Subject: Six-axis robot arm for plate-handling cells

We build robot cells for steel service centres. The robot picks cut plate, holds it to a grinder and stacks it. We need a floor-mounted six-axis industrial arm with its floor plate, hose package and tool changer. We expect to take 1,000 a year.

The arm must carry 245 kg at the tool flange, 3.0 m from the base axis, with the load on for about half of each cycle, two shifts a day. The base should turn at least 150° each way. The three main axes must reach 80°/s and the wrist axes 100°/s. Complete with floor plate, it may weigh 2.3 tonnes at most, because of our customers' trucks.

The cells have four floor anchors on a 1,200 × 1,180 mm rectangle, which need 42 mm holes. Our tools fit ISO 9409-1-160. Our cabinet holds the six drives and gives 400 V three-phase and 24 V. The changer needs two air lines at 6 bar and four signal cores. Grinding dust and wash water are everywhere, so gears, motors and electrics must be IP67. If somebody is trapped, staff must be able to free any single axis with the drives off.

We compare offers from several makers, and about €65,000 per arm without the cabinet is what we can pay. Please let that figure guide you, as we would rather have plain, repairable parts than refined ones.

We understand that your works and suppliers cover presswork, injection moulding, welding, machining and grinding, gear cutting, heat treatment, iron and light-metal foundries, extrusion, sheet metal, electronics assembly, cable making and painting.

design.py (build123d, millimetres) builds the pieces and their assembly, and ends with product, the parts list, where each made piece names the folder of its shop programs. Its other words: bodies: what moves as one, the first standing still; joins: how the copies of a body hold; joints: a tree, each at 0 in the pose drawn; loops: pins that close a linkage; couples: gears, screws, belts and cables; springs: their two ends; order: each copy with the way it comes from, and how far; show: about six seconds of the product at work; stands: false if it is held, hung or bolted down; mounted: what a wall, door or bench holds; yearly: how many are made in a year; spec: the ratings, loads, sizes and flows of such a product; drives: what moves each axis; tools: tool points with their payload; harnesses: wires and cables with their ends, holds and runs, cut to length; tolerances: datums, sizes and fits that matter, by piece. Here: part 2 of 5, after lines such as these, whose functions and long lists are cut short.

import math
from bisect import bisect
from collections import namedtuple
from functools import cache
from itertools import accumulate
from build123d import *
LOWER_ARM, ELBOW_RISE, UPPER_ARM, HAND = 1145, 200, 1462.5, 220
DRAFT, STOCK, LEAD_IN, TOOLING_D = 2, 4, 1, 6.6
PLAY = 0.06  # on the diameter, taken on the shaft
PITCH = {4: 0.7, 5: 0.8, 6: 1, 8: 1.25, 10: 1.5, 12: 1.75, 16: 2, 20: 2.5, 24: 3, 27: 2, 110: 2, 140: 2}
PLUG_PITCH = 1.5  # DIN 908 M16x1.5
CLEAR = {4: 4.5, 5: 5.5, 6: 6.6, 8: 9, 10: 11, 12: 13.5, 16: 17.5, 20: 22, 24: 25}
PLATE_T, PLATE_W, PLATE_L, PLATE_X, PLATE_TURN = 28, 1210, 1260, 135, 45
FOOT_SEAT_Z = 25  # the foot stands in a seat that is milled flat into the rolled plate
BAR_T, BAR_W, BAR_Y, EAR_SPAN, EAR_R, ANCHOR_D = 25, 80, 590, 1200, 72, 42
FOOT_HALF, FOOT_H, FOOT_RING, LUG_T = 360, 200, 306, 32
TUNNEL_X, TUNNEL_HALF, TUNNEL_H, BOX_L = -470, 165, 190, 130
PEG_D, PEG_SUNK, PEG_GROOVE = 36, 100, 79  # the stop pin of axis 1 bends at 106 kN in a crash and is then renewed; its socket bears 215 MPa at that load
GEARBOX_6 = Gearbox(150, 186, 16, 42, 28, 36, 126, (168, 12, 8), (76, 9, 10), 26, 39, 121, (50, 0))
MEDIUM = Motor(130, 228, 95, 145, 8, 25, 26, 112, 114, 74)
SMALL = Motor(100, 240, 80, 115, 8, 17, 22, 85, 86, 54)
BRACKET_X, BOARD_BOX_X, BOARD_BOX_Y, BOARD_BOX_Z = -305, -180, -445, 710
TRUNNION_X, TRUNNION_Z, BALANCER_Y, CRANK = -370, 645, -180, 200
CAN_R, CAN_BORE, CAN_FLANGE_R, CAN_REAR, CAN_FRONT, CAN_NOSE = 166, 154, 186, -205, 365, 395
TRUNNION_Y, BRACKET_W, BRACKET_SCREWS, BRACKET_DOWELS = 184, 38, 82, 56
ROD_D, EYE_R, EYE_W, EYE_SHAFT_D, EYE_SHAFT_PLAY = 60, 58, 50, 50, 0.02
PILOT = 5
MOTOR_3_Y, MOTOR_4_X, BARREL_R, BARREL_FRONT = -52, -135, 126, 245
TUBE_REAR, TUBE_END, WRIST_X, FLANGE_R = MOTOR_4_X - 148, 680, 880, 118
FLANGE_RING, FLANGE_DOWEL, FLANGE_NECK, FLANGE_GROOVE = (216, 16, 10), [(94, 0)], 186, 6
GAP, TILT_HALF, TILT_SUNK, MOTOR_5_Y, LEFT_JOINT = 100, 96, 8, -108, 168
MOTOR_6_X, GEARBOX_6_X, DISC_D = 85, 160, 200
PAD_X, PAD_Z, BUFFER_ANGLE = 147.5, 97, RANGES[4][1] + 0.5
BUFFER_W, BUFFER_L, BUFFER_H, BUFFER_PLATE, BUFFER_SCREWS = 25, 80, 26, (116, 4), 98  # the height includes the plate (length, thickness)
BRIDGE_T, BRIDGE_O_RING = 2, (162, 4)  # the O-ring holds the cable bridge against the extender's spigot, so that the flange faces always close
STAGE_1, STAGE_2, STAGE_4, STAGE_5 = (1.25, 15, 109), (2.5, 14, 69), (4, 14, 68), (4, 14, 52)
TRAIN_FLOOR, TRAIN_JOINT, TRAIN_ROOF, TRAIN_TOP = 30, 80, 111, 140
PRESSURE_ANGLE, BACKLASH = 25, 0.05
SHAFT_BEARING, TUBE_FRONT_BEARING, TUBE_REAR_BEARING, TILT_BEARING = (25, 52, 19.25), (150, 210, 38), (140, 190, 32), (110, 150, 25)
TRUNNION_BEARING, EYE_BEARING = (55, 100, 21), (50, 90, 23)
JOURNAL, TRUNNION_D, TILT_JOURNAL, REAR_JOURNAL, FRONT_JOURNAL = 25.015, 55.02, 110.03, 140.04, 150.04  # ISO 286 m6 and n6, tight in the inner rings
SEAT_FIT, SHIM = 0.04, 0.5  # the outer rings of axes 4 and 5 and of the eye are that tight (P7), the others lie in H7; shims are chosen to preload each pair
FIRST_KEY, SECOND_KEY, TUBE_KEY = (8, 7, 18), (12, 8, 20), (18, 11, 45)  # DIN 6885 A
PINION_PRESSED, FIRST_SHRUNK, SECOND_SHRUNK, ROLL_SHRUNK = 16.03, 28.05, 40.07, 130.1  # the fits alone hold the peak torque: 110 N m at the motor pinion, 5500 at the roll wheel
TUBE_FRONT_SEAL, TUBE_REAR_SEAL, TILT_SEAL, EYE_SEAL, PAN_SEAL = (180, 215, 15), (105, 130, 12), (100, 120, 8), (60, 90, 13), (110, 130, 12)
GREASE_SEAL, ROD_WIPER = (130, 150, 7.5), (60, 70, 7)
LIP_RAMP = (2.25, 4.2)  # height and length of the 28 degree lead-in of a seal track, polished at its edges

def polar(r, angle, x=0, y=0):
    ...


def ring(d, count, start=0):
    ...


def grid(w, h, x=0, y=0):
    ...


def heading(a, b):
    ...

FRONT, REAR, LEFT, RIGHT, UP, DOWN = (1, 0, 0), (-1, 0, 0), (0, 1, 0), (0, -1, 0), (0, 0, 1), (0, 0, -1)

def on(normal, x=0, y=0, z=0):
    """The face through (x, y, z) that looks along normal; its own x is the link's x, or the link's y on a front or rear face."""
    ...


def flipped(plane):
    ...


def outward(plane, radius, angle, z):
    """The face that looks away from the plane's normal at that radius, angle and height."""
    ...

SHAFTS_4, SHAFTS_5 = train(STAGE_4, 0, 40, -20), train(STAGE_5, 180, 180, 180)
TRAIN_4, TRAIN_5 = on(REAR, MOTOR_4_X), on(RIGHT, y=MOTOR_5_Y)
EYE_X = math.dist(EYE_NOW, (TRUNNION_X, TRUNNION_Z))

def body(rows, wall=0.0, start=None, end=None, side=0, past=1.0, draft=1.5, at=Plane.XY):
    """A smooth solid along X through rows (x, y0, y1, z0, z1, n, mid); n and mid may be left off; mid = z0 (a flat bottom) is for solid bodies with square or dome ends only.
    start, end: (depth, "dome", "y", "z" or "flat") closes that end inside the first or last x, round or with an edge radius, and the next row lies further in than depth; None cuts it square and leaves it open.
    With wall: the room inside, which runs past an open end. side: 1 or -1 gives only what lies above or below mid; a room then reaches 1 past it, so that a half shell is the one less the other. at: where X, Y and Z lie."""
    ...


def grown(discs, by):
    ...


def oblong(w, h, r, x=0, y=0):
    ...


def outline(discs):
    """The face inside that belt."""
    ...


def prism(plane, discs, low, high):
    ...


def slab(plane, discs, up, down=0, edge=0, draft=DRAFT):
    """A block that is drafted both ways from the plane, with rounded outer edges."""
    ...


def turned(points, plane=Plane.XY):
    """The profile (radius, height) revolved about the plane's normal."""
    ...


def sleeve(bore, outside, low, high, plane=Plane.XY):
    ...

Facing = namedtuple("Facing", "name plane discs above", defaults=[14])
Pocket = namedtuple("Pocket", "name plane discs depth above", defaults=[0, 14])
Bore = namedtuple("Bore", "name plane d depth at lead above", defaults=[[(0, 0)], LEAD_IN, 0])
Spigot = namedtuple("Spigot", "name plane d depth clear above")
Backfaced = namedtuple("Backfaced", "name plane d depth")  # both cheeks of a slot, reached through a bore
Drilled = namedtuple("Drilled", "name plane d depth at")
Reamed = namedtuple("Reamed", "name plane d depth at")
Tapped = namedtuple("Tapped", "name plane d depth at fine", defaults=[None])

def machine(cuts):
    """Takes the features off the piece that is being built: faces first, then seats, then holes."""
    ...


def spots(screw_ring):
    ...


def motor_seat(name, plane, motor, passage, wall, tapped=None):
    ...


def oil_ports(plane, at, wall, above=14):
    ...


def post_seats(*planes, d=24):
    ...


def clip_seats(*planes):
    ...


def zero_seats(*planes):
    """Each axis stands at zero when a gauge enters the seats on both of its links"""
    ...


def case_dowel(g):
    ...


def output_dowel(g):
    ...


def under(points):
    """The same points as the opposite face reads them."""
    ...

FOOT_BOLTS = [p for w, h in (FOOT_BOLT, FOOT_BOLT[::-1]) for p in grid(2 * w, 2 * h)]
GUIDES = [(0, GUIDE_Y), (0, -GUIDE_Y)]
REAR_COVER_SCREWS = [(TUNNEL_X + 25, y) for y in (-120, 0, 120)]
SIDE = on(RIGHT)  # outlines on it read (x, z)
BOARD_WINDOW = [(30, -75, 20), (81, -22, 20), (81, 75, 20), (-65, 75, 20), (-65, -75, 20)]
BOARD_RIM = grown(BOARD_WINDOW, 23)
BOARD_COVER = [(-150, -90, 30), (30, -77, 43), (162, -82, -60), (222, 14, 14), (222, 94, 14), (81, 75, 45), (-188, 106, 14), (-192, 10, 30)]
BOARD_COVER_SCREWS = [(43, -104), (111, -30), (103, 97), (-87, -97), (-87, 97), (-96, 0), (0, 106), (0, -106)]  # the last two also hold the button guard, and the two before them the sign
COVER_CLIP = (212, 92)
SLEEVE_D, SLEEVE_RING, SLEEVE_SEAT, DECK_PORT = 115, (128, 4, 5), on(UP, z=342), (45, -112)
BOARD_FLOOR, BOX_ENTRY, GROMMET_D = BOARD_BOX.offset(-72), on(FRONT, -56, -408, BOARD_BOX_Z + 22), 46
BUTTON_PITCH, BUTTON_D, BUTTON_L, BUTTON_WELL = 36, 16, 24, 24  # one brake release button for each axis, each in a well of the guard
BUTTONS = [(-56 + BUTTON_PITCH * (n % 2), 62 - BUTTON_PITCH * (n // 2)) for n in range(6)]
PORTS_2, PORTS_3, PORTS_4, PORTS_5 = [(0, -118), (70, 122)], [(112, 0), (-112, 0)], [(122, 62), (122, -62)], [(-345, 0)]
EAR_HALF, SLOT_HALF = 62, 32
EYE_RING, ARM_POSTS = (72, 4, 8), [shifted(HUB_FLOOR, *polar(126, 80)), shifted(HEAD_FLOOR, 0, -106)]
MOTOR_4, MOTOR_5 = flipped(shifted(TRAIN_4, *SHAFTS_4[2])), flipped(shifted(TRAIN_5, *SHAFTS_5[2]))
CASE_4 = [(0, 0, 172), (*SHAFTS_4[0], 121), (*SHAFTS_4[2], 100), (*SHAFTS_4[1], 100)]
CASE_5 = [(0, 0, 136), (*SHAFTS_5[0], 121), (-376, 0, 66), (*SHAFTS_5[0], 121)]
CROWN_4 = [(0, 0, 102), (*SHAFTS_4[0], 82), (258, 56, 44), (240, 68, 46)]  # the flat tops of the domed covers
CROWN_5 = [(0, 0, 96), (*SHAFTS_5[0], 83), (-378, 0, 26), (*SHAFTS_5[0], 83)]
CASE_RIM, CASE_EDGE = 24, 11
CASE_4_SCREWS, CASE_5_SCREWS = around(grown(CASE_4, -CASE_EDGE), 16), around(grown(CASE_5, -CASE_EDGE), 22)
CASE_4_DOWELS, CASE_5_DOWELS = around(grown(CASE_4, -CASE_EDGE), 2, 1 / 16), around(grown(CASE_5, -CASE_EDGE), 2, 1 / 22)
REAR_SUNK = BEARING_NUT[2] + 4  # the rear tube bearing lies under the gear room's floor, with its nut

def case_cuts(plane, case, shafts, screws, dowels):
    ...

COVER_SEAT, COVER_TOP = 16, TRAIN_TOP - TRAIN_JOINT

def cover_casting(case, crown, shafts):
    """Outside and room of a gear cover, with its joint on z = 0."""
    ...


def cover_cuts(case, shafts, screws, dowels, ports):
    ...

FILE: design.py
GEAR_COVER_CUTS = [*cover_cuts(CASE_4, SHAFTS_4, CASE_4_SCREWS, CASE_4_DOWELS, PORTS_4),
                   Facing("collar", on(UP, z=COVER_TOP + 8), [(0, 0, 120)]), Bore("seal seat", on(UP, z=COVER_TOP + 8), TUBE_REAR_SEAL[1], 15), Bore("tube passage", on(UP, z=COVER_TOP - 7), 116, 14, lead=0)]
WRIST_COVER_CUTS = [*cover_cuts(CASE_5, SHAFTS_5, CASE_5_SCREWS, CASE_5_DOWELS, PORTS_5), Bore("round recess", on(UP, z=COVER_TOP), 130, 2, lead=0)]


@cache
def gear_cover_casting():
    outside, room = cover_casting(CASE_4, CROWN_4, SHAFTS_4)
    collar = turned([(0, COVER_TOP - 16), (80, COVER_TOP - 16, 3), (92, COVER_TOP - 4), (88, COVER_TOP + 11, 3), (0, COVER_TOP + 11)])
    return outside + collar, room - collar


def make_gear_cover():
    with BuildPart() as cover:
        outside, room = gear_cover_casting()
        add(outside)
        add(room, mode=Mode.SUBTRACT)
        machine(GEAR_COVER_CUTS)
    return cover.part


def wrist_cover_casting():
    return cover_casting(CASE_5, CROWN_5, SHAFTS_5)


def make_wrist_cover():
    with BuildPart() as cover:
        outside, room = wrist_cover_casting()
        add(outside)
        add(room, mode=Mode.SUBTRACT)
        machine(WRIST_COVER_CUTS)
    return cover.part


# ---------------------------------------------------------------- Wrist

FORK_REAR = WRIST_X - UPPER_ARM
FORK = [(FORK_REAR + 12, -114, 114, -114, 114, 2, 0), (-530, -126, 128, -118, 118, 2.3, 0), (-460, -146, 152, -121, 121, 3, 0), (-370, -156, 162, -124, 124, 4, 0),
        (-200, -168, 163, -126, 126, 5, 0), (-10, -176, 163, -122, 122, 5, 0), (122, -176, 163, -122, 122, 5, 0)]
FORK_FLANGE, FORK_LEFT = on(REAR, FORK_REAR), on(LEFT, y=LEFT_JOINT)
LID = [(0, 0, 119), (-390, 0, 100)]
(_, _, LID_FRONT), (LID_REAR_X, _, LID_REAR) = grown(LID, -8)
LID_SCREWS = [p for way in (1, -1) for p in (polar(LID_FRONT, 30 * way), *((LID_REAR_X * k / 4, way * (LID_FRONT + (LID_REAR - LID_FRONT) * k / 4)) for k in range(5)), polar(LID_REAR, 150 * way, LID_REAR_X))]
FORK_POST, LOOP_CLIPS = on(LEFT, -530, 124), [on(LEFT, -150, 150, -62), on(LEFT, -200, 140, 32)]
BUFFER_SEATS = [Plane(Rot(0, -way * BUFFER_ANGLE, 0) * on(side, PAD_X, 0, way * (PAD_Z + BUFFER_H)).location) for way, side in ((1, DOWN), (-1, UP))]
BUFFER_HOLES, BRIDGE_GAP = ring(BUFFER_SCREWS, 2, 90), 0.8 * BRIDGE_O_RING[1]
FILLER_5 = on(UP, -289, -172, 84)
TILT_LAND, GREASE_ROOM, CAGE_ROOM = TRAIN_FLOOR - MOTOR_5_Y, 10, (141, 4.5)  # the shoulder and the free depth that the cage of a 32922 needs; the seal's drift stops on its floor
FORK_CUTS = [
    *case_cuts(TRAIN_5, CASE_5, SHAFTS_5, CASE_5_SCREWS, CASE_5_DOWELS),
    Facing("lid joint", FORK_LEFT, grown(LID, 30)),
    Tapped("lid screws", FORK_LEFT, 6, 12, LID_SCREWS),
    Bore("left bearing land", on(LEFT, y=TILT_LAND + GREASE_ROOM), 166, 0, lead=0, above=8),
    *clip_seats(*LOOP_CLIPS),
    *[cut for side, more in ((on(RIGHT, y=-TILT_LAND), 0), (on(LEFT, y=TILT_LAND), GREASE_ROOM)) for cut in (
        Bore("tilt bearing seat", side.offset(more), TILT_BEARING[1] - SEAT_FIT, TILT_BEARING[2] + more),
        Bore("cage room", side.offset(-TILT_BEARING[2]), *CAGE_ROOM, lead=0),
        Bore("tilt seal seat", side.offset(-TILT_BEARING[2] - CAGE_ROOM[1]), TILT_SEAL[1], 11))],
    Pocket("motor 5 face", MOTOR_5, oblong(126, 126, 22), 0, 8),
    *motor_seat("motor 5", MOTOR_5, MEDIUM, 40, TRAIN_FLOOR + 1),
    Facing("flange", FORK_FLANGE, [(0, 0, 150)]),
    Bore("flange pilot", FORK_FLANGE, 170, PILOT + BRIDGE_T + BRIDGE_GAP),
    Pocket("cable bridge key", FORK_FLANGE, [(-78, 0, 6), (-92, 0, 6)], 8, 1),
    Tapped("flange screws", FORK_FLANGE, FLANGE_RING[2], 23, ring(*FLANGE_RING[:2])),
    Reamed("flange dowel", FORK_FLANGE, 8, 11, FLANGE_DOWEL),
    *[Tapped("buffer screws", seat, 6, 14, BUFFER_HOLES) for seat in BUFFER_SEATS],
    *oil_ports(FILLER_5, [(0, 0)], CASE_RIM + 2),
    Reamed("rim hole", outward(FORK_FLANGE, FLANGE_R + 0.5, -79, -8), 6, 8, [(0, 0)]),
    *zero_seats(on(UP, 0, -130, CASE_5[0][2])),
    *post_seats(FORK_POST),
]
BUFFER_CUTS = [Pocket("buffer seat", seat, oblong(BUFFER_W + 18, BUFFER_PLATE[0] + 16, 9, -7), 0, 8) for seat in BUFFER_SEATS]


@cache
def wrist_fork_outside():
    with BuildPart() as fork:
        add(body(FORK, end=(122, "y")))
        add(turned([(0, FORK_REAR - 9), (FLANGE_R, FORK_REAR - 3), (FLANGE_R, FORK_REAR + 20, 4), (100, FORK_REAR + 30), (0, FORK_REAR + 30)], on(FRONT)))
        sides = slab(Plane.XY, oblong(900, 367, 20, -150, -10), 150, 150, draft=1.1)
        add(slab(TRAIN_5.offset(TRAIN_JOINT), CASE_5, 20, 100, 14, 1) & sides)
        add(slab(FORK_LEFT, LID, 20, 60, 0, 1) & sides)
        for way in (1, -1):
            steps = [(0, -198, GAP, 24), (46, -201, GAP + 1.5, 26), (85, -234, GAP + 3, 40), (145, -285, GAP + 20, 60)]  # the scallop clears the tool disc
            add(Solid.make_loft([(Pos(0, 0, way * z) * outline(oblong(200 - x, 2 * half, r, 100 + x / 2))).outer_wire() for z, x, half, r in steps], ruled=True), mode=Mode.SUBTRACT)
        rib = slab(Plane.XY, oblong(40, BUFFER_PLATE[0] + 6, 5, -195), 60, 60)
        for seat in BUFFER_SEATS:
            rib = rib.split(seat.offset(3), Keep.BOTTOM)
        gauge_pad, zero_mark = slab(Plane.XY, oblong(20, 26, 5, 117, 128), 24, 24, 2), slab(Plane.XY, oblong(8, 18, 2, CASE_5[0][2] - 2, -118), 2.5, 2.5)
        add([rib, gauge_pad, zero_mark])
    return fork.part


@cache
def wrist_fork_room():
    with BuildPart() as room:
        add(turned([(0, FORK_REAR - 70), (76, FORK_REAR - 70), (76, FORK_REAR + 26), (100, FORK_REAR + 80, 10), (100, -385, 10), (0, -385)], on(FRONT)))
        add(prism(MOTOR_5, oblong(200, 166, 36, -19), -1, 225) - prism(MOTOR_5, oblong(122, 122, 20), -2, 3))
        add(prism(MOTOR_5, oblong(162, 162, 34), 200, 260))
        add(prism(FORK_LEFT, [(-330, 0, 78), (LID[1][0], 0, 78)], -130, 0))  # a hand reaches the plugs of motor 5 and the grommet
        add(prism(FORK_LEFT, grown(LID, -16), -30, 60) - prism(on(LEFT), oblong(220, 240, 10, 20), 0, TILT_LAND + GREASE_ROOM + 3))
        add([slab(seat.offset(-15), [(0, 0, 12)], 18, draft=3) for seat in LOOP_CLIPS], mode=Mode.SUBTRACT)
        add(sleeve(0, TILT_SEAL[1] - 2 * STOCK, -200, 200, on(LEFT)))
        add(prism(TRAIN_5, grown(CASE_5, -CASE_RIM), TRAIN_FLOOR + 3, 140))
    return room.part


def make_wrist_fork():
    with BuildPart() as fork:
        add(wrist_fork_outside())
        add(wrist_fork_room(), mode=Mode.SUBTRACT)
        machine(FORK_CUTS + BUFFER_CUTS)
    return fork.part


LID_H, LID_SEAT = 26, 8
LID_RIB = 25  # ribs and bosses are so high that the posts' threads stay blind in the sealed wrist
HOOD_POSTS = [(-110, 45), (-290, 45)]
LID_CUTS = [Facing("joint", on(DOWN), grown(LID, 30)), Drilled("screw holes", on(DOWN), CLEAR[6], LID_SEAT + 1, under(LID_SCREWS)),
            Bore("screw seats", on(UP, z=LID_SEAT), 16, 0, LID_SCREWS, 0, 20), *post_seats(*(on(UP, *p, LID_H - 1) for p in HOOD_POSTS))]


def cable_lid_casting():
    """Outside and room. The loop of motor 6's cables glides along two ribs, past the bosses of the posts"""
    bosses = [slab(on(DOWN, *p, LID_H), [(0, 0, 11)], LID_RIB, edge=3, draft=4) for p in HOOD_POSTS]
    ribs = [slab(on(DOWN, 0, way * HOOD_POSTS[0][1], LID_H), [(HOOD_POSTS[0][0], 0, 6), (LID[1][0] - 80, 0, 6)], LID_RIB, edge=3, draft=4) for way in (1, -1)]
    room = slab(on(UP, z=-STOCK), grown(LID, -20), LID_H + STOCK - 6, 30, 8, 4) - bosses - ribs
    return slab(on(UP, z=-STOCK), LID, LID_H + STOCK, edge=18, draft=6), room


def make_cable_lid():
    with BuildPart() as lid:
        outside, room = cable_lid_casting()
        add(outside)
        add(room, mode=Mode.SUBTRACT)
        machine(LID_CUTS)
    return lid.part


CUP, MOTOR_6 = on(FRONT, GEARBOX_6_X), on(REAR, MOTOR_6_X)
TILT_RIGHT, TILT_LEFT = on(RIGHT, y=-TILT_HALF), on(LEFT, y=TILT_HALF)
# Ten M12 hold the tilt wheel by friction to 2040 N m even on an oily face; two hardened dowels, captive in blind holes on the same circle, take the rest of the motor's 4115, at 250 MPa
WHEEL_CIRCLE, WHEEL_DOWEL, STUB_RING, STUB_BORE = ring(74, 12), (12, 40), (82, 6, 8), 64
DOWEL_TIGHT = 0.015  # ISO 286 m6: tight in the housing, a slip fit in the wheel's ground D7 holes
WHEEL_DOWELS, WHEEL_SCREWS = WHEEL_CIRCLE[::6], WHEEL_CIRCLE[1:6] + WHEEL_CIRCLE[7:]
TILT_PILOT = TILT_SEAL[0] + SEAT_FIT  # ISO 286 G7: it only centres the wheel and the trunnion
PORTS_6 = [on(UP, 100, z=78), on(DOWN, 100, z=-78)]
TILT_CUTS = [
    Facing("gearbox face", CUP, [(0, 0, 125)]),
    Bore("gearbox seat", CUP, GEARBOX_6.body, GEARBOX_6.back + 2),
    Tapped("gearbox screws", CUP, 8, 16, spots(GEARBOX_6.case_ring)),
    Reamed("gearbox dowel", CUP, 8, 11, case_dowel(GEARBOX_6)),
    Facing("motor 6 face", MOTOR_6, oblong(112, 200, 10), 10),
    *motor_seat("motor 6", MOTOR_6, SMALL, 44, 32),
    *[cut for side in (TILT_RIGHT, TILT_LEFT) for cut in (Pocket("side", side, [(0, 0, 84)]), Bore("trunnion pilot", side, TILT_PILOT, TILT_SUNK))],
    Tapped("wheel screws", TILT_RIGHT.offset(-TILT_SUNK), 12, 19, WHEEL_SCREWS),
    Reamed("wheel dowels", TILT_RIGHT.offset(-TILT_SUNK), WHEEL_DOWEL[0], WHEEL_DOWEL[1] / 2 + 1, WHEEL_DOWELS),
    Tapped("trunnion screws", TILT_LEFT.offset(-TILT_SUNK), 8, 17, spots(STUB_RING)),
    Bore("cable passage", TILT_LEFT.offset(-TILT_SUNK), STUB_BORE, 34),
    *[cut for port in PORTS_6 for cut in (*oil_ports(port, [(0, 0)], 15), Drilled("oil way", port, 8, 58, [(0, 0)]))],
    Tapped("equipment holes", PORTS_6[0].offset(3), 6, 12, ring(44, 2, 90)),
    *[Facing("buffer pad", on(side, PAD_X).offset(PAD_Z), oblong(60, BUFFER_L + 30, 10)) for side in (UP, DOWN)],
    *zero_seats(on(UP, 0, -72, 70), on(UP, PAD_X, 0, PAD_Z)),
]


@cache
def tilt_housing_outside():
    with BuildPart() as tilt:
        add(turned([(0, 60), (74, 60), (84, 110, 20), (96, 128, 10), (96, GEARBOX_6_X + 3), (0, GEARBOX_6_X + 8)], on(FRONT)))
        add(slab(SIDE, [(0, 0, 72), (88, -42, 20), (88, 42, 20)], 88, 88, 10))
        add(slab(SIDE, [(0, 0, 66)], TILT_HALF + 3, TILT_HALF + 3, 3))
        add(slab(SIDE, oblong(34, 2 * (PAD_Z + STOCK), 4, GEARBOX_6_X - 13), BUFFER_L / 2 + 3, BUFFER_L / 2 + 3, 2))
    return tilt.part


@cache
def tilt_housing_rooms():
    motor = prism(Plane.XY, oblong(200, 118, 5, MOTOR_6_X - 98), -110, 110) - prism(Plane.XY, oblong(20, 102, 2, MOTOR_6_X + 7), -120, 120)
    return motor, sleeve(0, GEARBOX_6.body - 8, -GEARBOX_6.back + 2, 50, CUP)


def make_tilt_housing():
    with BuildPart() as tilt:
        add(tilt_housing_outside())
        add(tilt_housing_rooms(), mode=Mode.SUBTRACT)
        machine(TILT_CUTS)
    return tilt.part


# ---------------------------------------------------------------- Arm tube, extender and balancer housing

WINDOW = [(335, 0, 40), (420, 0, 40)]
WHEEL_4_X, WHEEL_4_W = MOTOR_4_X - TRAIN_FLOOR, 52
NUT_X, KEY_X, BEARING_NUT_X = WHEEL_4_X - WHEEL_4_W, WHEEL_4_X - WHEEL_4_W / 2, WHEEL_4_X + REAR_SUNK
TUBE_SEATS = [(51.5, TUBE_REAR), (52.5, TUBE_REAR + 2), (52.5, NUT_X - 24), (53.6, NUT_X - 24), (55, NUT_X - 22.6), (55, NUT_X - 3), (53, NUT_X - 3), (53, NUT_X + 2),
              (64, NUT_X + 2), (ROLL_SHRUNK / 2, NUT_X + 3), (ROLL_SHRUNK / 2, WHEEL_4_X), (68.6, WHEEL_4_X), (70, WHEEL_4_X + 1.4), (70, BEARING_NUT_X - 3), (68, BEARING_NUT_X - 3), (68, BEARING_NUT_X + 2),
              (69.4, BEARING_NUT_X + 2), (REAR_JOURNAL / 2, BEARING_NUT_X + 3.5), (REAR_JOURNAL / 2, WHEEL_4_X + 66), (71, WHEEL_4_X + 66), (72, WHEEL_4_X + 67), (72, 182),
              (FRONT_JOURNAL / 2, 187), (FRONT_JOURNAL / 2, BARREL_FRONT - 18), (89, BARREL_FRONT - 18), (90, BARREL_FRONT - 16), (90, BARREL_FRONT + 6)]
TUBE_FLANGE, LINER_D, LINER_L = 40, 80, 110
LINER_BEAD, LINER_NECK = 81, 103  # the liner's bead springs into a relief behind its seat, and holds it when cold or creep has loosened the fit
TUBE_FACE, TUBE_MOUTH, TUBE_POST = on(FRONT, TUBE_END), on(REAR, TUBE_REAR), on(LEFT, TUBE_END - 24, FLANGE_R - 2)
TUBE_CUTS = [Facing("flange", TUBE_FACE, [(0, 0, 150)]), Bore("flange pilot", TUBE_FACE, 170, 7), Bore("liner seat", TUBE_MOUTH, LINER_D, LINER_L + 6),
             Backfaced("liner relief", TUBE_MOUTH.offset(0.2 - LINER_NECK), LINER_BEAD + 1, 15),
             Drilled("flange screws", TUBE_FACE, CLEAR[FLANGE_RING[2]], TUBE_FLANGE + 1, spots(FLANGE_RING)), Reamed("flange dowel", TUBE_FACE, 8, 11, FLANGE_DOWEL),
             Pocket("keyseat", on(LEFT, KEY_X, 65), [(side * (TUBE_KEY[2] - TUBE_KEY[0]) / 2, 0, TUBE_KEY[0] / 2) for side in (-1, 1)], 7, 1),
             Reamed("rim hole", on(UP, TUBE_END - TUBE_FLANGE / 2, 0, FLANGE_R + 0.5), 6, 8, [(0, 0)]), *post_seats(TUBE_POST), *zero_seats(on(RIGHT, BARREL_FRONT + 17, -102.5))]


@cache
def arm_tube_outside():
    back = TUBE_END - TUBE_FLANGE
    tube = turned([(0, TUBE_REAR - 8), (57, TUBE_REAR - 3), (59, NUT_X - 4), (69, NUT_X - 2), (70, WHEEL_4_X - 6), (74, WHEEL_4_X - 4), (76, WHEEL_4_X + 76), (76, 175), (79, 185), (79, 221), (94, 223), (94, 245), (102, 248, 2), (100, 520, 200),
                   (88, 570, 100), (88, back - FLANGE_GROOVE, 3), (FLANGE_R, back - 2), (FLANGE_R, TUBE_END + 3), (0, TUBE_END + 8)], on(FRONT))
    return tube + (prism(SIDE, grown(WINDOW, 10), -140, 140) & sleeve(0, 210, 0, TUBE_END, on(FRONT)))


@cache
def arm_tube_room():
    bore = turned([(0, TUBE_REAR - 70), (37, TUBE_REAR - 70), (37, WHEEL_4_X - 18), (56, WHEEL_4_X + 60, 20), (56, 250, 20), (86, 295, 20), (85, 515, 50), (74, 565, 50), (74, TUBE_END + 70), (0, TUBE_END + 70)], on(FRONT))
    return bore + prism(SIDE, WINDOW, -140, 140)


def make_arm_tube():
    with BuildPart() as tube:
        add(arm_tube_outside())
        add(arm_tube_room(), mode=Mode.SUBTRACT)
        add(turned([(0, TUBE_REAR - 20), (0, TUBE_REAR), *TUBE_SEATS, (130, TUBE_SEATS[-1][1]), (130, TUBE_REAR - 20)], on(FRONT)), mode=Mode.SUBTRACT)
        add(sleeve(FLANGE_NECK, 250, -TUBE_FLANGE - FLANGE_GROOVE, -TUBE_FLANGE, TUBE_FACE), mode=Mode.SUBTRACT)
        machine(TUBE_CUTS)
    return tube.part


EXTENDER_L, EXTENDER_FLANGE = WRIST_X - TUBE_END, 20
EXTENDER_END = [(84, -PILOT), (85 - PLAY / 2, 1 - PILOT), (85 - PLAY / 2, 0), (FLANGE_R + 4, 0)]
EXTENDER_ENDS = [on(DOWN), on(UP, z=EXTENDER_L)]
# The wrist's screws lie between the tube's: a straight driver reaches them through the rear flange
EXTENDER_CUTS = [Tapped("tube screws", EXTENDER_ENDS[0], FLANGE_RING[2], EXTENDER_FLANGE + 3, spots(FLANGE_RING)),
                 *(cut for end in EXTENDER_ENDS for cut in (Drilled("wrist screws", end, CLEAR[FLANGE_RING[2]], EXTENDER_FLANGE + 1, ring(*FLANGE_RING[:2])), Reamed("flange dowel", end, 8, 11, FLANGE_DOWEL)))]


def extender_casting():
    """Outside and room."""
    half = [(0, -21), (FLANGE_R, -3), (FLANGE_R, EXTENDER_FLANGE + 2), (90, EXTENDER_FLANGE + 6, 3)]
    return turned([*half, *((p[0], EXTENDER_L - p[1], *p[2:]) for p in half[::-1])]), turned([(0, -75), (76, -70), (76, EXTENDER_L + 70), (0, EXTENDER_L + 75)])


def make_extender():
    with BuildPart() as extender:
        outside, room = extender_casting()
        add(outside)
        add(room, mode=Mode.SUBTRACT)
        for end in map(flipped, EXTENDER_ENDS):
            add([turned([(0, -20), (0, -PILOT), *EXTENDER_END, (FLANGE_R + 4, -20)], end), sleeve(FLANGE_NECK, 250, EXTENDER_FLANGE, EXTENDER_FLANGE + FLANGE_GROOVE, end)], mode=Mode.SUBTRACT)
        machine(EXTENDER_CUTS)
    return extender.part


CAN_BACK, CAN_MOUTH = on(REAR, CAN_REAR), on(FRONT, CAN_NOSE)
END_RING, GUIDE_RING = (340, 12, 10), (124, 6, 8)
TRUNNION_END = TRUNNION_Y + 23
CAN_SIDES = [on(LEFT, y=TRUNNION_END), on(RIGHT, y=-TRUNNION_END)]
CAN_TOOLING = Drilled("tooling holes", on(FRONT, CAN_FRONT + 12), TOOLING_D, 38, ring(216, 6))  # they are plugged afterwards
SPRING_SEAT, SPRING_STEP = CAN_FRONT - 24, 6  # a step centres each spring at both ends
CAN_CUTS = [
    Facing("rear face", CAN_BACK, [(0, 0, 225)], 20), Tapped("end plate screws", CAN_BACK, 10, 20, spots(END_RING)),
    Facing("nose", CAN_MOUTH, [(0, 0, 110)]), Bore("guide seat", CAN_MOUTH, 96, 56), Tapped("guide screws", CAN_MOUTH, 8, 16, spots(GUIDE_RING)),
    Tapped("tooling plugs", CAN_TOOLING.plane, 8, 18, CAN_TOOLING.at),
    *[cut for side in CAN_SIDES for cut in (Pocket("trunnion end", side, [(0, 0, 40)]), Spigot("trunnion", side, TRUNNION_D, TRUNNION_BEARING[2], 90, 1))],
]


@cache
def balancer_housing_outside():
    with BuildPart() as can:
        add(turned([(0, CAN_REAR - 12), (CAN_FLANGE_R, CAN_REAR - 3), (CAN_FLANGE_R, CAN_REAR + 75, 14), (CAN_R, CAN_REAR + 100, 14), (CAN_R, CAN_FRONT - 12, 36), (128, CAN_FRONT - 6, 4), (122, CAN_FRONT + 6, 6),
                    (84, CAN_FRONT + 12, 8), (76, CAN_NOSE + 3), (0, CAN_NOSE + 7)], on(FRONT)))
        add([slab(SIDE, [(0, 0, 62)], TRUNNION_Y - 4, TRUNNION_Y - 4, 5), slab(SIDE, [(0, 0, 39.5)], TRUNNION_END + 3, TRUNNION_END + 3)])
    return can.part


@cache
def balancer_housing_room():
    return turned([(0, CAN_REAR - 90), (CAN_BORE, CAN_REAR - 90), (CAN_BORE, CAN_FRONT - 40), (150, SPRING_SEAT), (116.5, SPRING_SEAT), (116.5, SPRING_SEAT + SPRING_STEP),
                   (89.5, SPRING_SEAT + SPRING_STEP), (89.5, SPRING_SEAT + 2 * SPRING_STEP), (66, SPRING_SEAT + 2 * SPRING_STEP), (62, SPRING_SEAT), (42, SPRING_SEAT), (42, CAN_NOSE + 70), (0, CAN_NOSE + 70)], on(FRONT))


def make_balancer_housing():
    with BuildPart() as can:
        add(balancer_housing_outside())
        add(balancer_housing_room(), mode=Mode.SUBTRACT)
        machine([*CAN_CUTS, CAN_TOOLING])
    return can.part


# ---------------------------------------------------------------- Turned pieces

# Outside and bore are profiles (radius, z) with z rising; cuts follow on the mill or in a jig.
Turning = namedtuple("Turning", "outside bore cuts", defaults=[(), ()])
Teeth = namedtuple("Teeth", "module count low high")


def stepped(z, *steps, edge=0.6, bore=False):
    """The profile of steps (diameter, z where it ends), with a chamfer on each edge that a tool reaches from an end."""
    way, points = -1 if bore else 1, []
    level = [-math.inf, *(way * d for d, _ in steps), -math.inf]
    for k, (d, end) in enumerate(steps, 1):
        first, last = (max(min(edge, (level[k] - max(side)) / 4), 0) for side in (level[:k], level[k + 1:]))
        points += [(d / 2 - way * first, z)] * bool(first) + [(d / 2, z + first), (d / 2, end - last)] + [(d / 2 - way * last, end)] * bool(last)
        z = end
    return points


def bored(z, *steps, edge=0.8):
    return stepped(z, *steps, edge=edge, bore=True)


def ramp(d, z, way=1):
    """The lead-in at the low (1) or high (-1) end z of a seal track, on which the lip rides up."""
    return [(d / 2 - LIP_RAMP[0], z), (d / 2, z + way * LIP_RAMP[1])][::way]


def stud(d, length):
    """A threaded end under z = 0, with its relief."""
    return -length, (d, -2 * PITCH[d]), (d - 1.6 * PITCH[d], 0)


def keyseat(d, key, depth, z):
    return Pocket("keyseat", on(FRONT, d / 2), [(0, z + way * (key[2] - key[0]) / 2, key[0] / 2) for way in (-1, 1)], depth, 1)


def toothed(teeth):
    """The outline of an involute gear, with a tooth on +x."""
    pitch_r = teeth.module * teeth.count / 2
    base, root, tip = pitch_r * math.cos(math.radians(PRESSURE_ANGLE)), pitch_r - 1.25 * teeth.module, pitch_r + 1.1 * teeth.module
    involute = lambda r: math.tan(math.acos(base / r)) - math.acos(base / r)
    half = lambda r: math.degrees((math.pi / 2 - BACKLASH / teeth.module) / teeth.count + involute(pitch_r) - involute(max(r, base)))
    foot, edges = max(base, root), []
    flank = [foot + (tip - foot) * (j / 6) ** 2 for j in range(7)]
    for k in range(teeth.count):
        at = lambda r, side, k=k: polar(r, 360 * k / teeth.count + side * half(r))
        edges += [Edge.make_spline([Vector(at(r, side)) for r in flank]) for side in (-1, 1)]
        left, right = at(foot, 1), at(foot, -1, k + 1)
        gap = Edge.make_three_point_arc(left, polar(root, 360 * (k + 0.5) / teeth.count), right) if base > root else Edge.make_line(left, right)
        edges += [Edge.make_line(at(tip, -1), at(tip, 1)), gap]
    return Wire(edges)


def lathe_work(work, teeth=None, keyway=None):
    """A turned piece, with its teeth, its keyway (width, reach from the axis) and its milled or drilled features."""
    low, high = work.outside[0][1], work.outside[-1][1]
    with BuildPart() as piece:
        with BuildSketch(Plane.XZ):
            Polygon(*work.outside, *(work.bore[::-1] or [(0, high), (0, low)]), align=None)
        revolve()
        if keyway:
            with Locations((0, 0, low)):
                Box(keyway[1], keyway[0], high - low, align=(Align.MIN, Align.CENTER, Align.MIN), mode=Mode.SUBTRACT)
        machine(work.cuts)
        if teeth:
            gaps = Face(Wire.make_circle(teeth.module * (teeth.count / 2 + 3)), [toothed(teeth)])
            extrude(Pos(0, 0, teeth.low) * gaps, teeth.high - teeth.low, UP, mode=Mode.SUBTRACT)
    return piece.part


GUIDE_PIN = Turning(stepped(-8, (20 - PLAY, 22), edge=1), bored(-8, (CLEAR[5], 22), edge=0))
STOP_PIN_L = 105  # it reaches 50 mm down the foot's lug, and drops out between the foot's ribs with axis 1 at 146 degrees

STOP_NECK = (30, -PEG_GROOVE - 4.2, -PEG_GROOVE + 4.2)  # the groove for its set screw: diameter, from, to
STOP_PIN = Turning(stepped(-PEG_SUNK, (PEG_D - 0.1, STOP_PIN_L), edge=1.5))
POST_FOOT, POST_D, POST_NECK, SHORT_POST_L, LONG_POST_L = 22, 14, 48, 66, 130
SHORT_POST, LONG_POST = (Turning(stepped(*stud(10, 14), (POST_FOOT, length - POST_NECK), (POST_D, length), edge=0.8),
                                 cuts=[Tapped("end", on(UP, z=length), 6, 12, [(0, 0)]), Drilled("tommy hole", on(FRONT, POST_FOOT / 2, z=9), 6, POST_FOOT + 1, [(0, 0)])]) for length in (SHORT_POST_L, LONG_POST_L))
CENTRE_L, CENTRE_BORE, CENTRE_FLANGE, SLEEVE_FLANGE = 233, 102, 7, 6
CENTRE_TUBE = Turning(stepped(-CENTRE_L, (PAN_SEAL[0], 24 - CENTRE_L), (PAN_SEAL[0] + 3, -14), (SLEEVE_D - SEAT_FIT, -10), (SLEEVE_D - 5, -6), (SLEEVE_D - SEAT_FIT, 0), (142, CENTRE_FLANGE), edge=1.2),
                      bored(-CENTRE_L, (CENTRE_BORE, CENTRE_FLANGE)), [Drilled("screws", on(UP, z=CENTRE_FLANGE), CLEAR[5], CENTRE_FLANGE + 1, spots(SLEEVE_RING))])  # the inner wall of the oil room of axis 1
CABLE_SLEEVE = Turning(stepped(-244, (CENTRE_BORE - 0.6, 0), (142, SLEEVE_FLANGE)), bored(-244, (94, SLEEVE_FLANGE), edge=2),
                       [Drilled("screws", on(UP, z=SLEEVE_FLANGE), CLEAR[5], SLEEVE_FLANGE + 1, spots(SLEEVE_RING))])  # it lines the centre tube
LINER_TIP = [(LINER_D / 2 - 0.5, -LINER_L), (LINER_BEAD / 2, 5 - LINER_L)]  # the bead's lead-in
TUBE_LINER = Turning(LINER_TIP + stepped(-LINER_L, (LINER_BEAD, -LINER_NECK), (LINER_D + 0.09, 0), (102, 14), edge=1)[2:],
                     [(38, -LINER_L), (36, 6 - LINER_L), (36, 0), (39, 8), (45, 14)])  # cables and hoses glide in its flared mouth
DISC_T, DISC_PILOT, DISC_SEAT = HAND - GEARBOX_6_X - GEARBOX_6.out, 100, -17
DISC_HOLES = ring(160, 12)  # ISO 9409-1-160-11-M12: the first is the dowel's
TOOL_DISC = Turning(stepped(-DISC_T - PILOT, (150, -DISC_T), (DISC_D, 0), edge=1.5), bored(-DISC_T - PILOT, (GEARBOX_6.hub, -DISC_T), (40, -8), (DISC_PILOT, 0)),
                    [Bore("screw seats", on(UP, z=DISC_SEAT), 17.5, 0, spots(GEARBOX_6.out_ring), 0, 9), Drilled("screws", on(UP, z=DISC_SEAT), CLEAR[10], 8, spots(GEARBOX_6.out_ring)),
                     Tapped("tool screws", on(UP), 12, 16, DISC_HOLES[1:]), Reamed("dowel", on(UP), 12, 13, DISC_HOLES[:1]),
                     Reamed("gearbox dowel", on(DOWN, z=-DISC_T), 8, 11, output_dowel(GEARBOX_6)), *zero_seats(on(LEFT, y=DISC_D / 2, z=-DISC_T / 2))])
ADAPTER_T, ADAPTER_SEAT, CHANGER_RING, CHANGER_DOWELS, CHANGER_H = 26, 12, (120, 6, 10), [(0, 56)], 76
CHANGER_ADAPTER = Turning(stepped(-5, (DISC_PILOT - PLAY, 0), (190, ADAPTER_T), edge=1), bored(-5, (50, ADAPTER_T - 6), (80, ADAPTER_T)),
                          [Bore("screw seats", on(UP, z=ADAPTER_SEAT), 20, 0, DISC_HOLES[1::2], 0, 14), Drilled("screws", on(UP, z=ADAPTER_SEAT), CLEAR[12], 13, DISC_HOLES[1::2]),
                           Tapped("changer screws", on(UP, z=ADAPTER_T), 10, 19, ring(*CHANGER_RING[:2])), Reamed("changer dowels", on(UP, z=ADAPTER_T), 12, 13, CHANGER_DOWELS),
                           Reamed("dowel", on(DOWN), 12, 13, DISC_HOLES[:1])])


def make_guide_pin():
    return lathe_work(GUIDE_PIN)


def make_stop_pin():
    with BuildPart() as pin:
        add(lathe_work(STOP_PIN))
        add(sleeve(STOP_NECK[0], PEG_D, *STOP_NECK[1:]), mode=Mode.SUBTRACT)
    return pin.part


def make_short_post():
    return lathe_work(SHORT_POST)


def make_long_post():
    return lathe_work(LONG_POST)


def make_centre_tube():
    return lathe_work(CENTRE_TUBE)


def make_tube_liner():
    return lathe_work(TUBE_LINER)


def make_cable_sleeve():
    return lathe_work(CABLE_SLEEVE)


def make_tool_disc():
    return lathe_work(TOOL_DISC)


def make_changer_adapter():
    return lathe_work(CHANGER_ADAPTER)


# ---------------------------------------------------------------- Gears of axes 4 and 5

JOURNAL_LOW, JOURNAL_HIGH = TRAIN_FLOOR - SHAFT_BEARING[2], TRAIN_ROOF + SHAFT_BEARING[2]
MOTOR_PINION_TEETH, FIRST_WHEEL_TEETH = Teeth(*STAGE_1[:2], 33, 53), Teeth(*STAGE_1[::2], 34, 52)
FIRST_SHAFT_TEETH, SECOND_WHEEL_TEETH = Teeth(*STAGE_2[:2], 83, 109), Teeth(*STAGE_2[::2], 84, 108)
SECOND_SHAFT_TEETH, ROLL_WHEEL_TEETH, TILT_WHEEL_TEETH = Teeth(*STAGE_4[:2], 32, 83), Teeth(*STAGE_4[::2], 34, 82), Teeth(*STAGE_5[::2], 34, 82)
FIRST_SEAT, SECOND_SEAT, ROLL_SEAT, PINION_SHANK = 28, 40, 130, 16
FIRST_KEYWAY, SECOND_KEYWAY, ROLL_KEYWAY = (8, 17.3), (12, 23.3), (18, 69.4)
FIRST_KEY_Z, SECOND_KEY_Z, WHEEL_SEAT = 42, 96, 33


def rim(teeth):
    """The step of a blank into which these teeth are cut."""
    return teeth.module * (teeth.count + 2), teeth.high


MOTOR_PINION = Turning(stepped(6, (PINION_PRESSED, MEDIUM.reach), (15.4, MOTOR_PINION_TEETH.low), rim(MOTOR_PINION_TEETH), edge=0.4), bored(6, (CLEAR[5], MOTOR_PINION_TEETH.high), edge=0),
                       [Pocket("driving flat", on(FRONT, PINION_SHANK / 2), oblong(30, 30, 6, 0, 10), 1, 1)])
FIRST_WHEEL = Turning(stepped(TRAIN_FLOOR, (39, 32), (52, FIRST_WHEEL_TEETH.low), rim(FIRST_WHEEL_TEETH), (52, 54)), bored(TRAIN_FLOOR, (FIRST_SEAT, 54)))
FIRST_SHAFT = Turning(stepped(JOURNAL_LOW, (JOURNAL, 30.5), (FIRST_SHRUNK, 54), (36, 66), (28.5, FIRST_SHAFT_TEETH.low), rim(FIRST_SHAFT_TEETH), (JOURNAL, JOURNAL_HIGH), edge=0.4),
                      cuts=[keyseat(FIRST_SEAT, FIRST_KEY, 4, FIRST_KEY_Z)])
SECOND_WHEEL = Turning(stepped(SECOND_SHAFT_TEETH.high, (46, SECOND_WHEEL_TEETH.low), rim(SECOND_WHEEL_TEETH), (56, 109)), bored(SECOND_SHAFT_TEETH.high, (SECOND_SEAT, 109)),
                       [Drilled("lightening holes", on(UP, z=SECOND_WHEEL_TEETH.high), 25, 25, ring(114, 8))])
SECOND_SHAFT = Turning(stepped(JOURNAL_LOW, (JOURNAL, TRAIN_FLOOR), (32, SECOND_SHAFT_TEETH.low), rim(SECOND_SHAFT_TEETH), (SECOND_SHRUNK, 109), (32, TRAIN_ROOF), (JOURNAL, JOURNAL_HIGH)),
                       cuts=[keyseat(SECOND_SEAT, SECOND_KEY, 5, SECOND_KEY_Z)])
ROLL_WHEEL = Turning(stepped(TRAIN_FLOOR, (156, ROLL_WHEEL_TEETH.low), rim(ROLL_WHEEL_TEETH)), bored(TRAIN_FLOOR, (ROLL_SEAT, ROLL_WHEEL_TEETH.high)),
                     [Drilled("lightening holes", on(UP, z=ROLL_WHEEL_TEETH.high), 25, 49, ring(208, 12, 15))])
HUB_END = TILT_HALF - TILT_SUNK + MOTOR_5_Y
# The seal tracks of hub and trunnion are 10 mm under their bearing seats: no ring passes over them. The hub's lead-in is also the gland of its O-ring.
HUB_O_RING, TRACK_L = 96, 24
TILT_WHEEL = Turning(ramp(TILT_SEAL[0], HUB_END) + stepped(HUB_END, (TILT_SEAL[0], HUB_END + TRACK_L), (TILT_JOURNAL, TRAIN_FLOOR), (122, TILT_WHEEL_TEETH.low), rim(TILT_WHEEL_TEETH), edge=0.4)[2:],
                     bored(HUB_END, (30, WHEEL_SEAT), (94, TILT_WHEEL_TEETH.high)),
                     [Drilled("screws", on(DOWN, z=HUB_END), CLEAR[12], WHEEL_SEAT + 1 - HUB_END, WHEEL_SCREWS), Drilled("dowel holes", on(DOWN, z=HUB_END), WHEEL_DOWEL[0] - 0.2, WHEEL_DOWEL[1] / 2 + 3, WHEEL_DOWELS),
                      Bore("dowel seats", on(DOWN, z=HUB_END), WHEEL_DOWEL[0] + PLAY, WHEEL_DOWEL[1] / 2 + 1, WHEEL_DOWELS, 0)])
STUB_L, STUB_SEAT = TILT_LAND - TILT_HALF + TILT_SUNK, 50
STUB_TOP, STUB_STEP, STUB_GROMMET_L, CARRIER_SCREWS = STUB_L + GREASE_ROOM + 2, 22, 12, [polar(55, -20), polar(55, -60)]
HOLLOW_TRUNNION = Turning(ramp(TILT_SEAL[0], 0) + stepped(0, (TILT_SEAL[0], TRACK_L), (TILT_JOURNAL, STUB_L + SHIM), (GREASE_SEAL[0], STUB_TOP))[2:-2] + ramp(GREASE_SEAL[0], STUB_TOP, -1),
                          bored(0, (STUB_BORE - 4, STUB_STEP), (STUB_BORE, STUB_TOP), edge=1.5),
                          [Bore("screw seats", on(UP, z=STUB_SEAT), 14, 0, spots(STUB_RING), 0, STUB_TOP - STUB_SEAT), Drilled("screws", on(UP, z=STUB_SEAT), CLEAR[8], STUB_SEAT + 0.5, spots(STUB_RING)),
                           Tapped("carrier screws", on(UP, z=STUB_TOP), 6, 7, CARRIER_SCREWS)])


def make_motor_pinion():
    return lathe_work(MOTOR_PINION, MOTOR_PINION_TEETH)


def make_first_wheel():
    return lathe_work(FIRST_WHEEL, FIRST_WHEEL_TEETH, FIRST_KEYWAY)


def make_first_pinion_shaft():
    return lathe_work(FIRST_SHAFT, FIRST_SHAFT_TEETH)


def make_second_wheel():
    return lathe_work(SECOND_WHEEL, SECOND_WHEEL_TEETH, SECOND_KEYWAY)


def make_second_pinion_shaft():
    return lathe_work(SECOND_SHAFT, SECOND_SHAFT_TEETH)


def make_roll_wheel():
    return lathe_work(ROLL_WHEEL, ROLL_WHEEL_TEETH, ROLL_KEYWAY)


def make_tilt_wheel():
    return lathe_work(TILT_WHEEL, TILT_WHEEL_TEETH)


def make_hollow_trunnion():
    return lathe_work(HOLLOW_TRUNNION)


def meshed(place, shafts, last, turn):
    """Where the second shaft, the first shaft and the motor pinion stand, each turned into mesh with the one before."""
    places, before = [], (0, 0)
    for spot, (_, pinion, wheel) in zip(shafts, (last, STAGE_2, STAGE_1)):
        line = heading(before, spot)
        before, turn = spot, line + 180 + 180 / pinion - (turn - line) * wheel / pinion
        places.append(place * Pos(*spot) * Rot(0, 0, turn))
    return places


# ---------------------------------------------------------------- Inside the balancer

EYE_NECK, ROD_L, ROD_THREAD, PISTON_RING, PISTON_T, BUSH = 100, 595, 27, (36, 4, 12), 37, (60, 70, 40)
ROD_PLAY = 0.16  # ISO 286 c8 under the chrome: the bushes close as they are pressed in
PULL_ROD = Turning(stepped(*stud(ROD_THREAD, 34), (ROD_D - ROD_PLAY, ROD_L), edge=1.5), cuts=[Tapped("piston screws", on(UP, z=ROD_L), 12, 27, spots(PISTON_RING))])
PISTON = Turning(stepped(-10, (138, 0), (182, SPRING_STEP), (236, 2 * SPRING_STEP), (294, PISTON_T), edge=1), bored(-10, (ROD_D, 0), (14, PISTON_T), edge=0.6), [Drilled("screws", on(UP, z=PISTON_T), CLEAR[12], PISTON_T + 1, spots(PISTON_RING))])
GUIDE_L, GUIDE_FLANGE = 170, 12
FRONT_BUSH = GUIDE_FLANGE - ROD_WIPER[2] - BUSH[2]
GUIDE_SLEEVE = Turning(stepped(-GUIDE_L, (86, -56), (96 - PLAY, 0), (144, GUIDE_FLANGE), edge=1), bored(-GUIDE_L, (BUSH[1], BUSH[2] - GUIDE_L), (64, FRONT_BUSH), (BUSH[1], GUIDE_FLANGE)),
                       [Drilled("screws", on(UP, z=GUIDE_FLANGE), CLEAR[8], GUIDE_FLANGE + 1, spots(GUIDE_RING))])
EYE_SHAFT = Turning(stepped(-2 * EAR_HALF, (EYE_SHAFT_D - EYE_SHAFT_PLAY, 0), (88, 10), edge=1), cuts=[Drilled("screws", on(UP, z=10), CLEAR[8], 11, spots(EYE_RING)), Tapped("puller", on(UP, z=10), 16, 24, [(0, 0)])])
SPACER_L = SLOT_HALF - EYE_BEARING[2] / 2 - 0.05
EYE_SPACER = Turning(stepped(0, (EYE_SEAL[0], SPACER_L)), bored(0, (EYE_SHAFT_D + 0.2, SPACER_L)))
CAP_RING, END_PLATE_T = (140, 4, 6), 8
BALANCER_CAP = Turning([(79, 0), (80, 1), (80, 6), (60, 6), (42, 20)], bored(0, (96, 6), (10, 20), edge=0.2),
                       [Drilled("screws", on(UP, z=6), CLEAR[6], 7, spots(CAP_RING)), Tapped("vent", on(UP, z=20), 12, 18, [(0, 0)], PLUG_PITCH)])
SPRING_L, SPRING_FREE = SPRING_SEAT + 2 * SPRING_STEP - (EYE_X - EYE_NECK - ROD_L), 755
# Wire, outside, working coils. Together 101 N/mm: they pull 24 kN with the arm upright and 45 kN at 85 degrees.
# They are hot-coiled from peeled 51CrV4 bar, ground at the ends, shot-peened and preset; the middle one is wound left.
OUTER_SPRING, MIDDLE_SPRING, INNER_SPRING = (28, 296, 7), (23, 230, 9), (18, 176, 12)
BRACKET_REACH, BRACKET_FOOT = BRACKET_X - TRUNNION_X, 28
BRACKET_SEAT, BRACKET_SOLE = TRUNNION_END - TRUNNION_Y + 0.25, on(FRONT, BRACKET_REACH, z=-BRACKET_W / 2)  # the bearings have end play between the dowelled brackets
BRACKET_HOLES = Drilled("screws", BRACKET_SOLE, CLEAR[16], BRACKET_FOOT + 4, ring(2 * BRACKET_SCREWS, 2))
BRACKET_CUTS = [Facing("sole", BRACKET_SOLE, oblong(240, 80, 10)), BRACKET_HOLES, Reamed("dowels", BRACKET_SOLE, 8, 11, ring(2 * BRACKET_DOWELS, 2)),
                Bore("screw seats", flipped(BRACKET_SOLE.offset(-BRACKET_FOOT)), 26, 0, BRACKET_HOLES.at, 0, 6),
                Bore("bearing seat", on(UP), TRUNNION_BEARING[1], BRACKET_SEAT), Bore("relief", on(UP, z=-BRACKET_SEAT), 88, 3, lead=0)]
BRACKET_EAR = [(BRACKET_REACH - BRACKET_FOOT - 7, -67, -4), (BRACKET_REACH - BRACKET_FOOT + 1, -98, 4), (BRACKET_REACH, -98, STOCK)]  # with stock on the sole and under the heads
BRACKET_OUTLINE = [(0, 0, 63), *BRACKET_EAR, *under(BRACKET_EAR)[::-1]]
EYE_OUTLINE = [(0, 0, EYE_R), (-72, 49, -22), (4 - EYE_NECK, 23, 4), (4 - EYE_NECK, -23, 4), (-72, -49, -22)]
EYE_CUTS = [Bore("bearing seat", on(UP, z=EYE_W / 2), EYE_BEARING[1] - SEAT_FIT, EYE_W + 0.5), Tapped("rod", on(REAR, -EYE_NECK), ROD_THREAD, 38, [(0, 0)])]
GREASE_WAY = Tapped("grease nipple", outward(Plane.XY, EYE_R, 115, 0), 6, 16, [(0, 0)])  # it meets the groove of the bearing's outer ring


def make_pull_rod():
    return lathe_work(PULL_ROD)


def make_piston():
    return lathe_work(PISTON)


def make_guide_sleeve():
    return lathe_work(GUIDE_SLEEVE)


def make_eye_shaft():
    return lathe_work(EYE_SHAFT)


def make_eye_spacer():
    return lathe_work(EYE_SPACER)


def make_balancer_cap():
    return lathe_work(BALANCER_CAP)


def coil_spring(wire, outside, _):
    with BuildPart() as spring:
        with BuildSketch():
            Circle(outside / 2)
            Circle(outside / 2 - wire, mode=Mode.SUBTRACT)
        extrude(amount=SPRING_L)
    return spring.part


def make_outer_spring():
    return coil_spring(*OUTER_SPRING)


def make_middle_spring():
    return coil_spring(*MIDDLE_SPRING)


def make_inner_spring():
    return coil_spring(*INNER_SPRING)


def make_rod_eye():
    with BuildPart() as eye:
        extrude(outline(EYE_OUTLINE), EYE_W / 2, both=True)
        machine([*EYE_CUTS, GREASE_WAY])
    return eye.part


def make_trunnion_bracket():
    with BuildPart() as bracket:
        extrude(outline(BRACKET_OUTLINE), BRACKET_W, DOWN)
        machine(BRACKET_CUTS)
    return bracket.part


# ---------------------------------------------------------------- Plate and sheet

# Flat work lies on z = 0. Bent work follows its path (x, z) along the middle of the sheet; its windows are (leg, outline), read from that leg's start.
Flat = namedtuple("Flat", "discs thick windows cuts", defaults=[()])
Bent = namedtuple("Bent", "path thick width windows")


def holes(d, points):
    return [[(x, y, d / 2)] for x, y in points]


def flat_work(work):
    with BuildPart() as plate:
        extrude(Face(outline(work.discs).outer_wire(), [outline(window).outer_wire() for window in work.windows]), work.thick, UP)
        machine(work.cuts)
    return plate.part


def bent_work(work):
    with BuildPart() as sheet:
        with BuildSketch(Plane.XZ):
            with BuildLine():
                FilletPolyline(*work.path, radius=1.5 * work.thick)
                offset(amount=work.thick / 2)
            make_face()
            for end, before in ((work.path[0], work.path[1]), (work.path[-1], work.path[-2])):
                with Locations(Pos(*end) * Rot(0, 0, heading(before, end))):
                    Rectangle(work.thick, 2 * work.thick, align=(Align.MIN, Align.CENTER), mode=Mode.SUBTRACT)
        extrude(amount=work.width / 2, both=True)
        for leg, window in work.windows:
            (x, z), end = work.path[leg:leg + 2]
            extrude(Pos(x, 0, z) * Rot(0, -heading((x, z), end), 0) * outline(window), work.thick, both=True, mode=Mode.SUBTRACT)
    return sheet.part


EARS = grid(EAR_SPAN, 2 * BAR_Y, PLATE_X)
BAR_SCREWS = [(x, 0) for x in (-410, 0, 410)]
on_plate = lambda points: [(*polar(math.hypot(*p[:2]), heading((0, 0), p) - PLATE_TURN), *p[2:]) for p in points]
PLATE_TOP, FOOT_SEAT = on(UP, z=PLATE_T), on(UP, z=FOOT_SEAT_Z)
SEAT_CORNERS = oblong(2 * FOOT_HALF + 10, 2 * FOOT_HALF + 10, 30)
PLATE_FACING = Pocket("foot seat", FOOT_SEAT, on_plate([*SEAT_CORNERS[:3], *oblong(10 - 2 * TUNNEL_X, 2 * TUNNEL_HALF + 20, 20)[2:], SEAT_CORNERS[3]]))  # it drains over the plate's edge
PLATE_SEATS = [Reamed("guide pin seats", FOOT_SEAT, 20, 8, on_plate(GUIDES)), Tapped("guide pin screws", FOOT_SEAT.offset(-8), 5, 19, on_plate(GUIDES))]
LEVELLING = grid(EAR_SPAN - 120, 2 * BAR_Y - 240, PLATE_X)
BAR_THREADS = [(PLATE_X + x, y) for x, _ in BAR_SCREWS for y in (-BAR_Y, BAR_Y)]
PLATE_HOLES = [Tapped("levelling screws", PLATE_TOP, 16, PLATE_T + 4, LEVELLING),
               Tapped("foot screws", FOOT_SEAT, 24, FOOT_SEAT_Z + 6, on_plate(FOOT_BOLTS)), Tapped("bar screws", PLATE_TOP, 16, PLATE_T + 4, BAR_THREADS)]


def plate_corner(i, j):
    corner = [(PLATE_X + i * (PLATE_W / 2 + 30), j * (BAR_Y - 100), -30), (PLATE_X + i * EAR_SPAN / 2, j * BAR_Y, EAR_R), (PLATE_X + i * (EAR_SPAN / 2 - 80), j * (PLATE_L / 2 + 30), -30)]
    return corner[::i * j]


FLOOR_PLATE = Flat([disc for i, j in grid(2, 2) for disc in plate_corner(int(i), int(j))], PLATE_T, holes(ANCHOR_D, EARS), [PLATE_FACING, *PLATE_SEATS, *PLATE_HOLES])
EDGE_BAR = Flat([(way * x, way * y, r) for way in (1, -1) for x, y, r in ((EAR_SPAN / 2 - 80, -BAR_W / 2 - 30, -30), (EAR_SPAN / 2, 0, EAR_R), (EAR_SPAN / 2 - 80, BAR_W / 2 + 30, -30))], BAR_T,
                holes(ANCHOR_D, ring(EAR_SPAN, 2)), [Drilled("screws", on(UP, z=BAR_T), CLEAR[16], BAR_T + 1, BAR_SCREWS)])
END_PLATE = Flat([(0, 0, CAN_FLANGE_R - 1)], END_PLATE_T, holes(CLEAR[10], spots(END_RING)) + holes(90, [(0, 0)]), [Tapped("cap screws", on(UP, z=END_PLATE_T), 6, END_PLATE_T + 2, spots(CAP_RING))])
PAN_T, PAN_RING, PAN_DRAIN, PAN_O_RING, DECK_O_RING = 15, (478, 16, 6), (-170, -90), 450, 435
PAN_DOWELS = ring(PAN_RING[0], 2)
OIL_PAN = Flat([(0, 0, 248)], PAN_T, holes(120, [(0, 0)]),
               [Bore("seal seat", on(UP, z=PAN_T), *PAN_SEAL[1:]), Bore("dowel", on(UP, z=PAN_T), 8, 11, PAN_DOWELS[:1], 0),
                Pocket("slot for the second dowel", on(UP, *PAN_DOWELS[1], PAN_T), [(-1.5, 0, 4), (1.5, 0, 4)], 11, 1), Drilled("screws", on(UP, z=PAN_T), 7, PAN_T + 1, spots(PAN_RING)),
                Tapped("drain", on(UP, z=PAN_T), 16, PAN_T + 5, [PAN_DRAIN], PLUG_PITCH)])  # it closes gearbox 1 from below
GASKET_T, GASKET_HOLE = 2.2, 12.4
BOARD_COVER_PLATE = Flat(BOARD_COVER, 3, holes(CLEAR[6], [*BOARD_COVER_SCREWS, COVER_CLIP]) + holes(BUTTON_D + 0.2, BUTTONS))
BUTTON_GUARD = Flat([(*BOARD_COVER_SCREWS[-2], 11), (*BUTTONS[0], 20), (*BUTTONS[4], 20), (*BOARD_COVER_SCREWS[-1], 11)], 8, holes(CLEAR[6], BOARD_COVER_SCREWS[-2:]) + holes(BUTTON_WELL, BUTTONS))
WARNING_SIGN = Flat(oblong(112, 121, 8, -135, 48.5), 1, holes(CLEAR[6], BOARD_COVER_SCREWS[-4:-2]))  # lasered through its paint: "Hang the arm from a crane before you free an axis"
COVER_GASKET = Flat(BOARD_RIM, GASKET_T, holes(GASKET_HOLE, BOARD_COVER_SCREWS) + [BOARD_WINDOW])  # washers in its holes limit the squeeze
CABLE_BRIDGE = Flat([(0, 0, 84.85), (-85.65, 6.3, -1), (-92, 0, 5.3), (-85.65, -6.3, -1)], BRIDGE_T, holes(GROMMET_D, [(0, 0)]))  # the plugs pass its hole beside the cables
CARRIER_T, CARRIER_CLIP = 6, (66, 0)
CABLE_CARRIER = Flat([(*CARRIER_SCREWS[1], 8), (*CARRIER_CLIP, 9)], CARRIER_T, holes(CLEAR[6], CARRIER_SCREWS),
                     [Tapped("clip screw", on(UP, z=CARRIER_T), 6, CARRIER_T + 2, [CARRIER_CLIP])])  # on the trunnion, it leads motor 6's cables round axis 5
TORQUE_PIN_R, TORQUE_PIN_D, (TORQUE_FIRST, *_, TORQUE_LAST) = 108, 10, spots(GEARBOX_6.case_ring)
TORQUE_ARM = Flat([(*TORQUE_LAST, 8), (TORQUE_PIN_R, 0, 11), (*TORQUE_FIRST, 8), (0, 0, -GEARBOX_6.body / 2 - 0.3)], 4,
                  holes(CLEAR[8], [TORQUE_FIRST, TORQUE_LAST]) + holes(TORQUE_PIN_D + 2, [(TORQUE_PIN_R, 0)]))  # under two screws of gearbox 6
SKIRT, BOX_REAR = TUNNEL_HALF + 4, TUNNEL_X - BOX_L
PANEL_SCREWS = [(BOX_REAR + 24, y) for _, y in REAR_COVER_SCREWS]
COVER_MID = (TUNNEL_X + 40 + BOX_REAR) / 2
REAR_COVER = Bent([(-SKIRT, 6), (-SKIRT, TUNNEL_H + 1.5), (SKIRT, TUNNEL_H + 1.5), (SKIRT, 6)], 3, BOX_L + 40, [(1, [(SKIRT + y, COVER_MID - x, CLEAR[6] / 2)]) for x, y in REAR_COVER_SCREWS + PANEL_SCREWS])
POWER_AT, DATA_AT, TOOL_AT, AIR_AT, DRAIN_AT, EARTH_AT = (-40, 70), (-40, 135), (50, 120), [(34, 70), (66, 70)], (-130, 35), [(110, 70), (-125, 135)]  # y and z on the connector plate
POWER_SCREWS = grid(103, 32, *POWER_AT)  # EN 175301-801 housing, size 16B
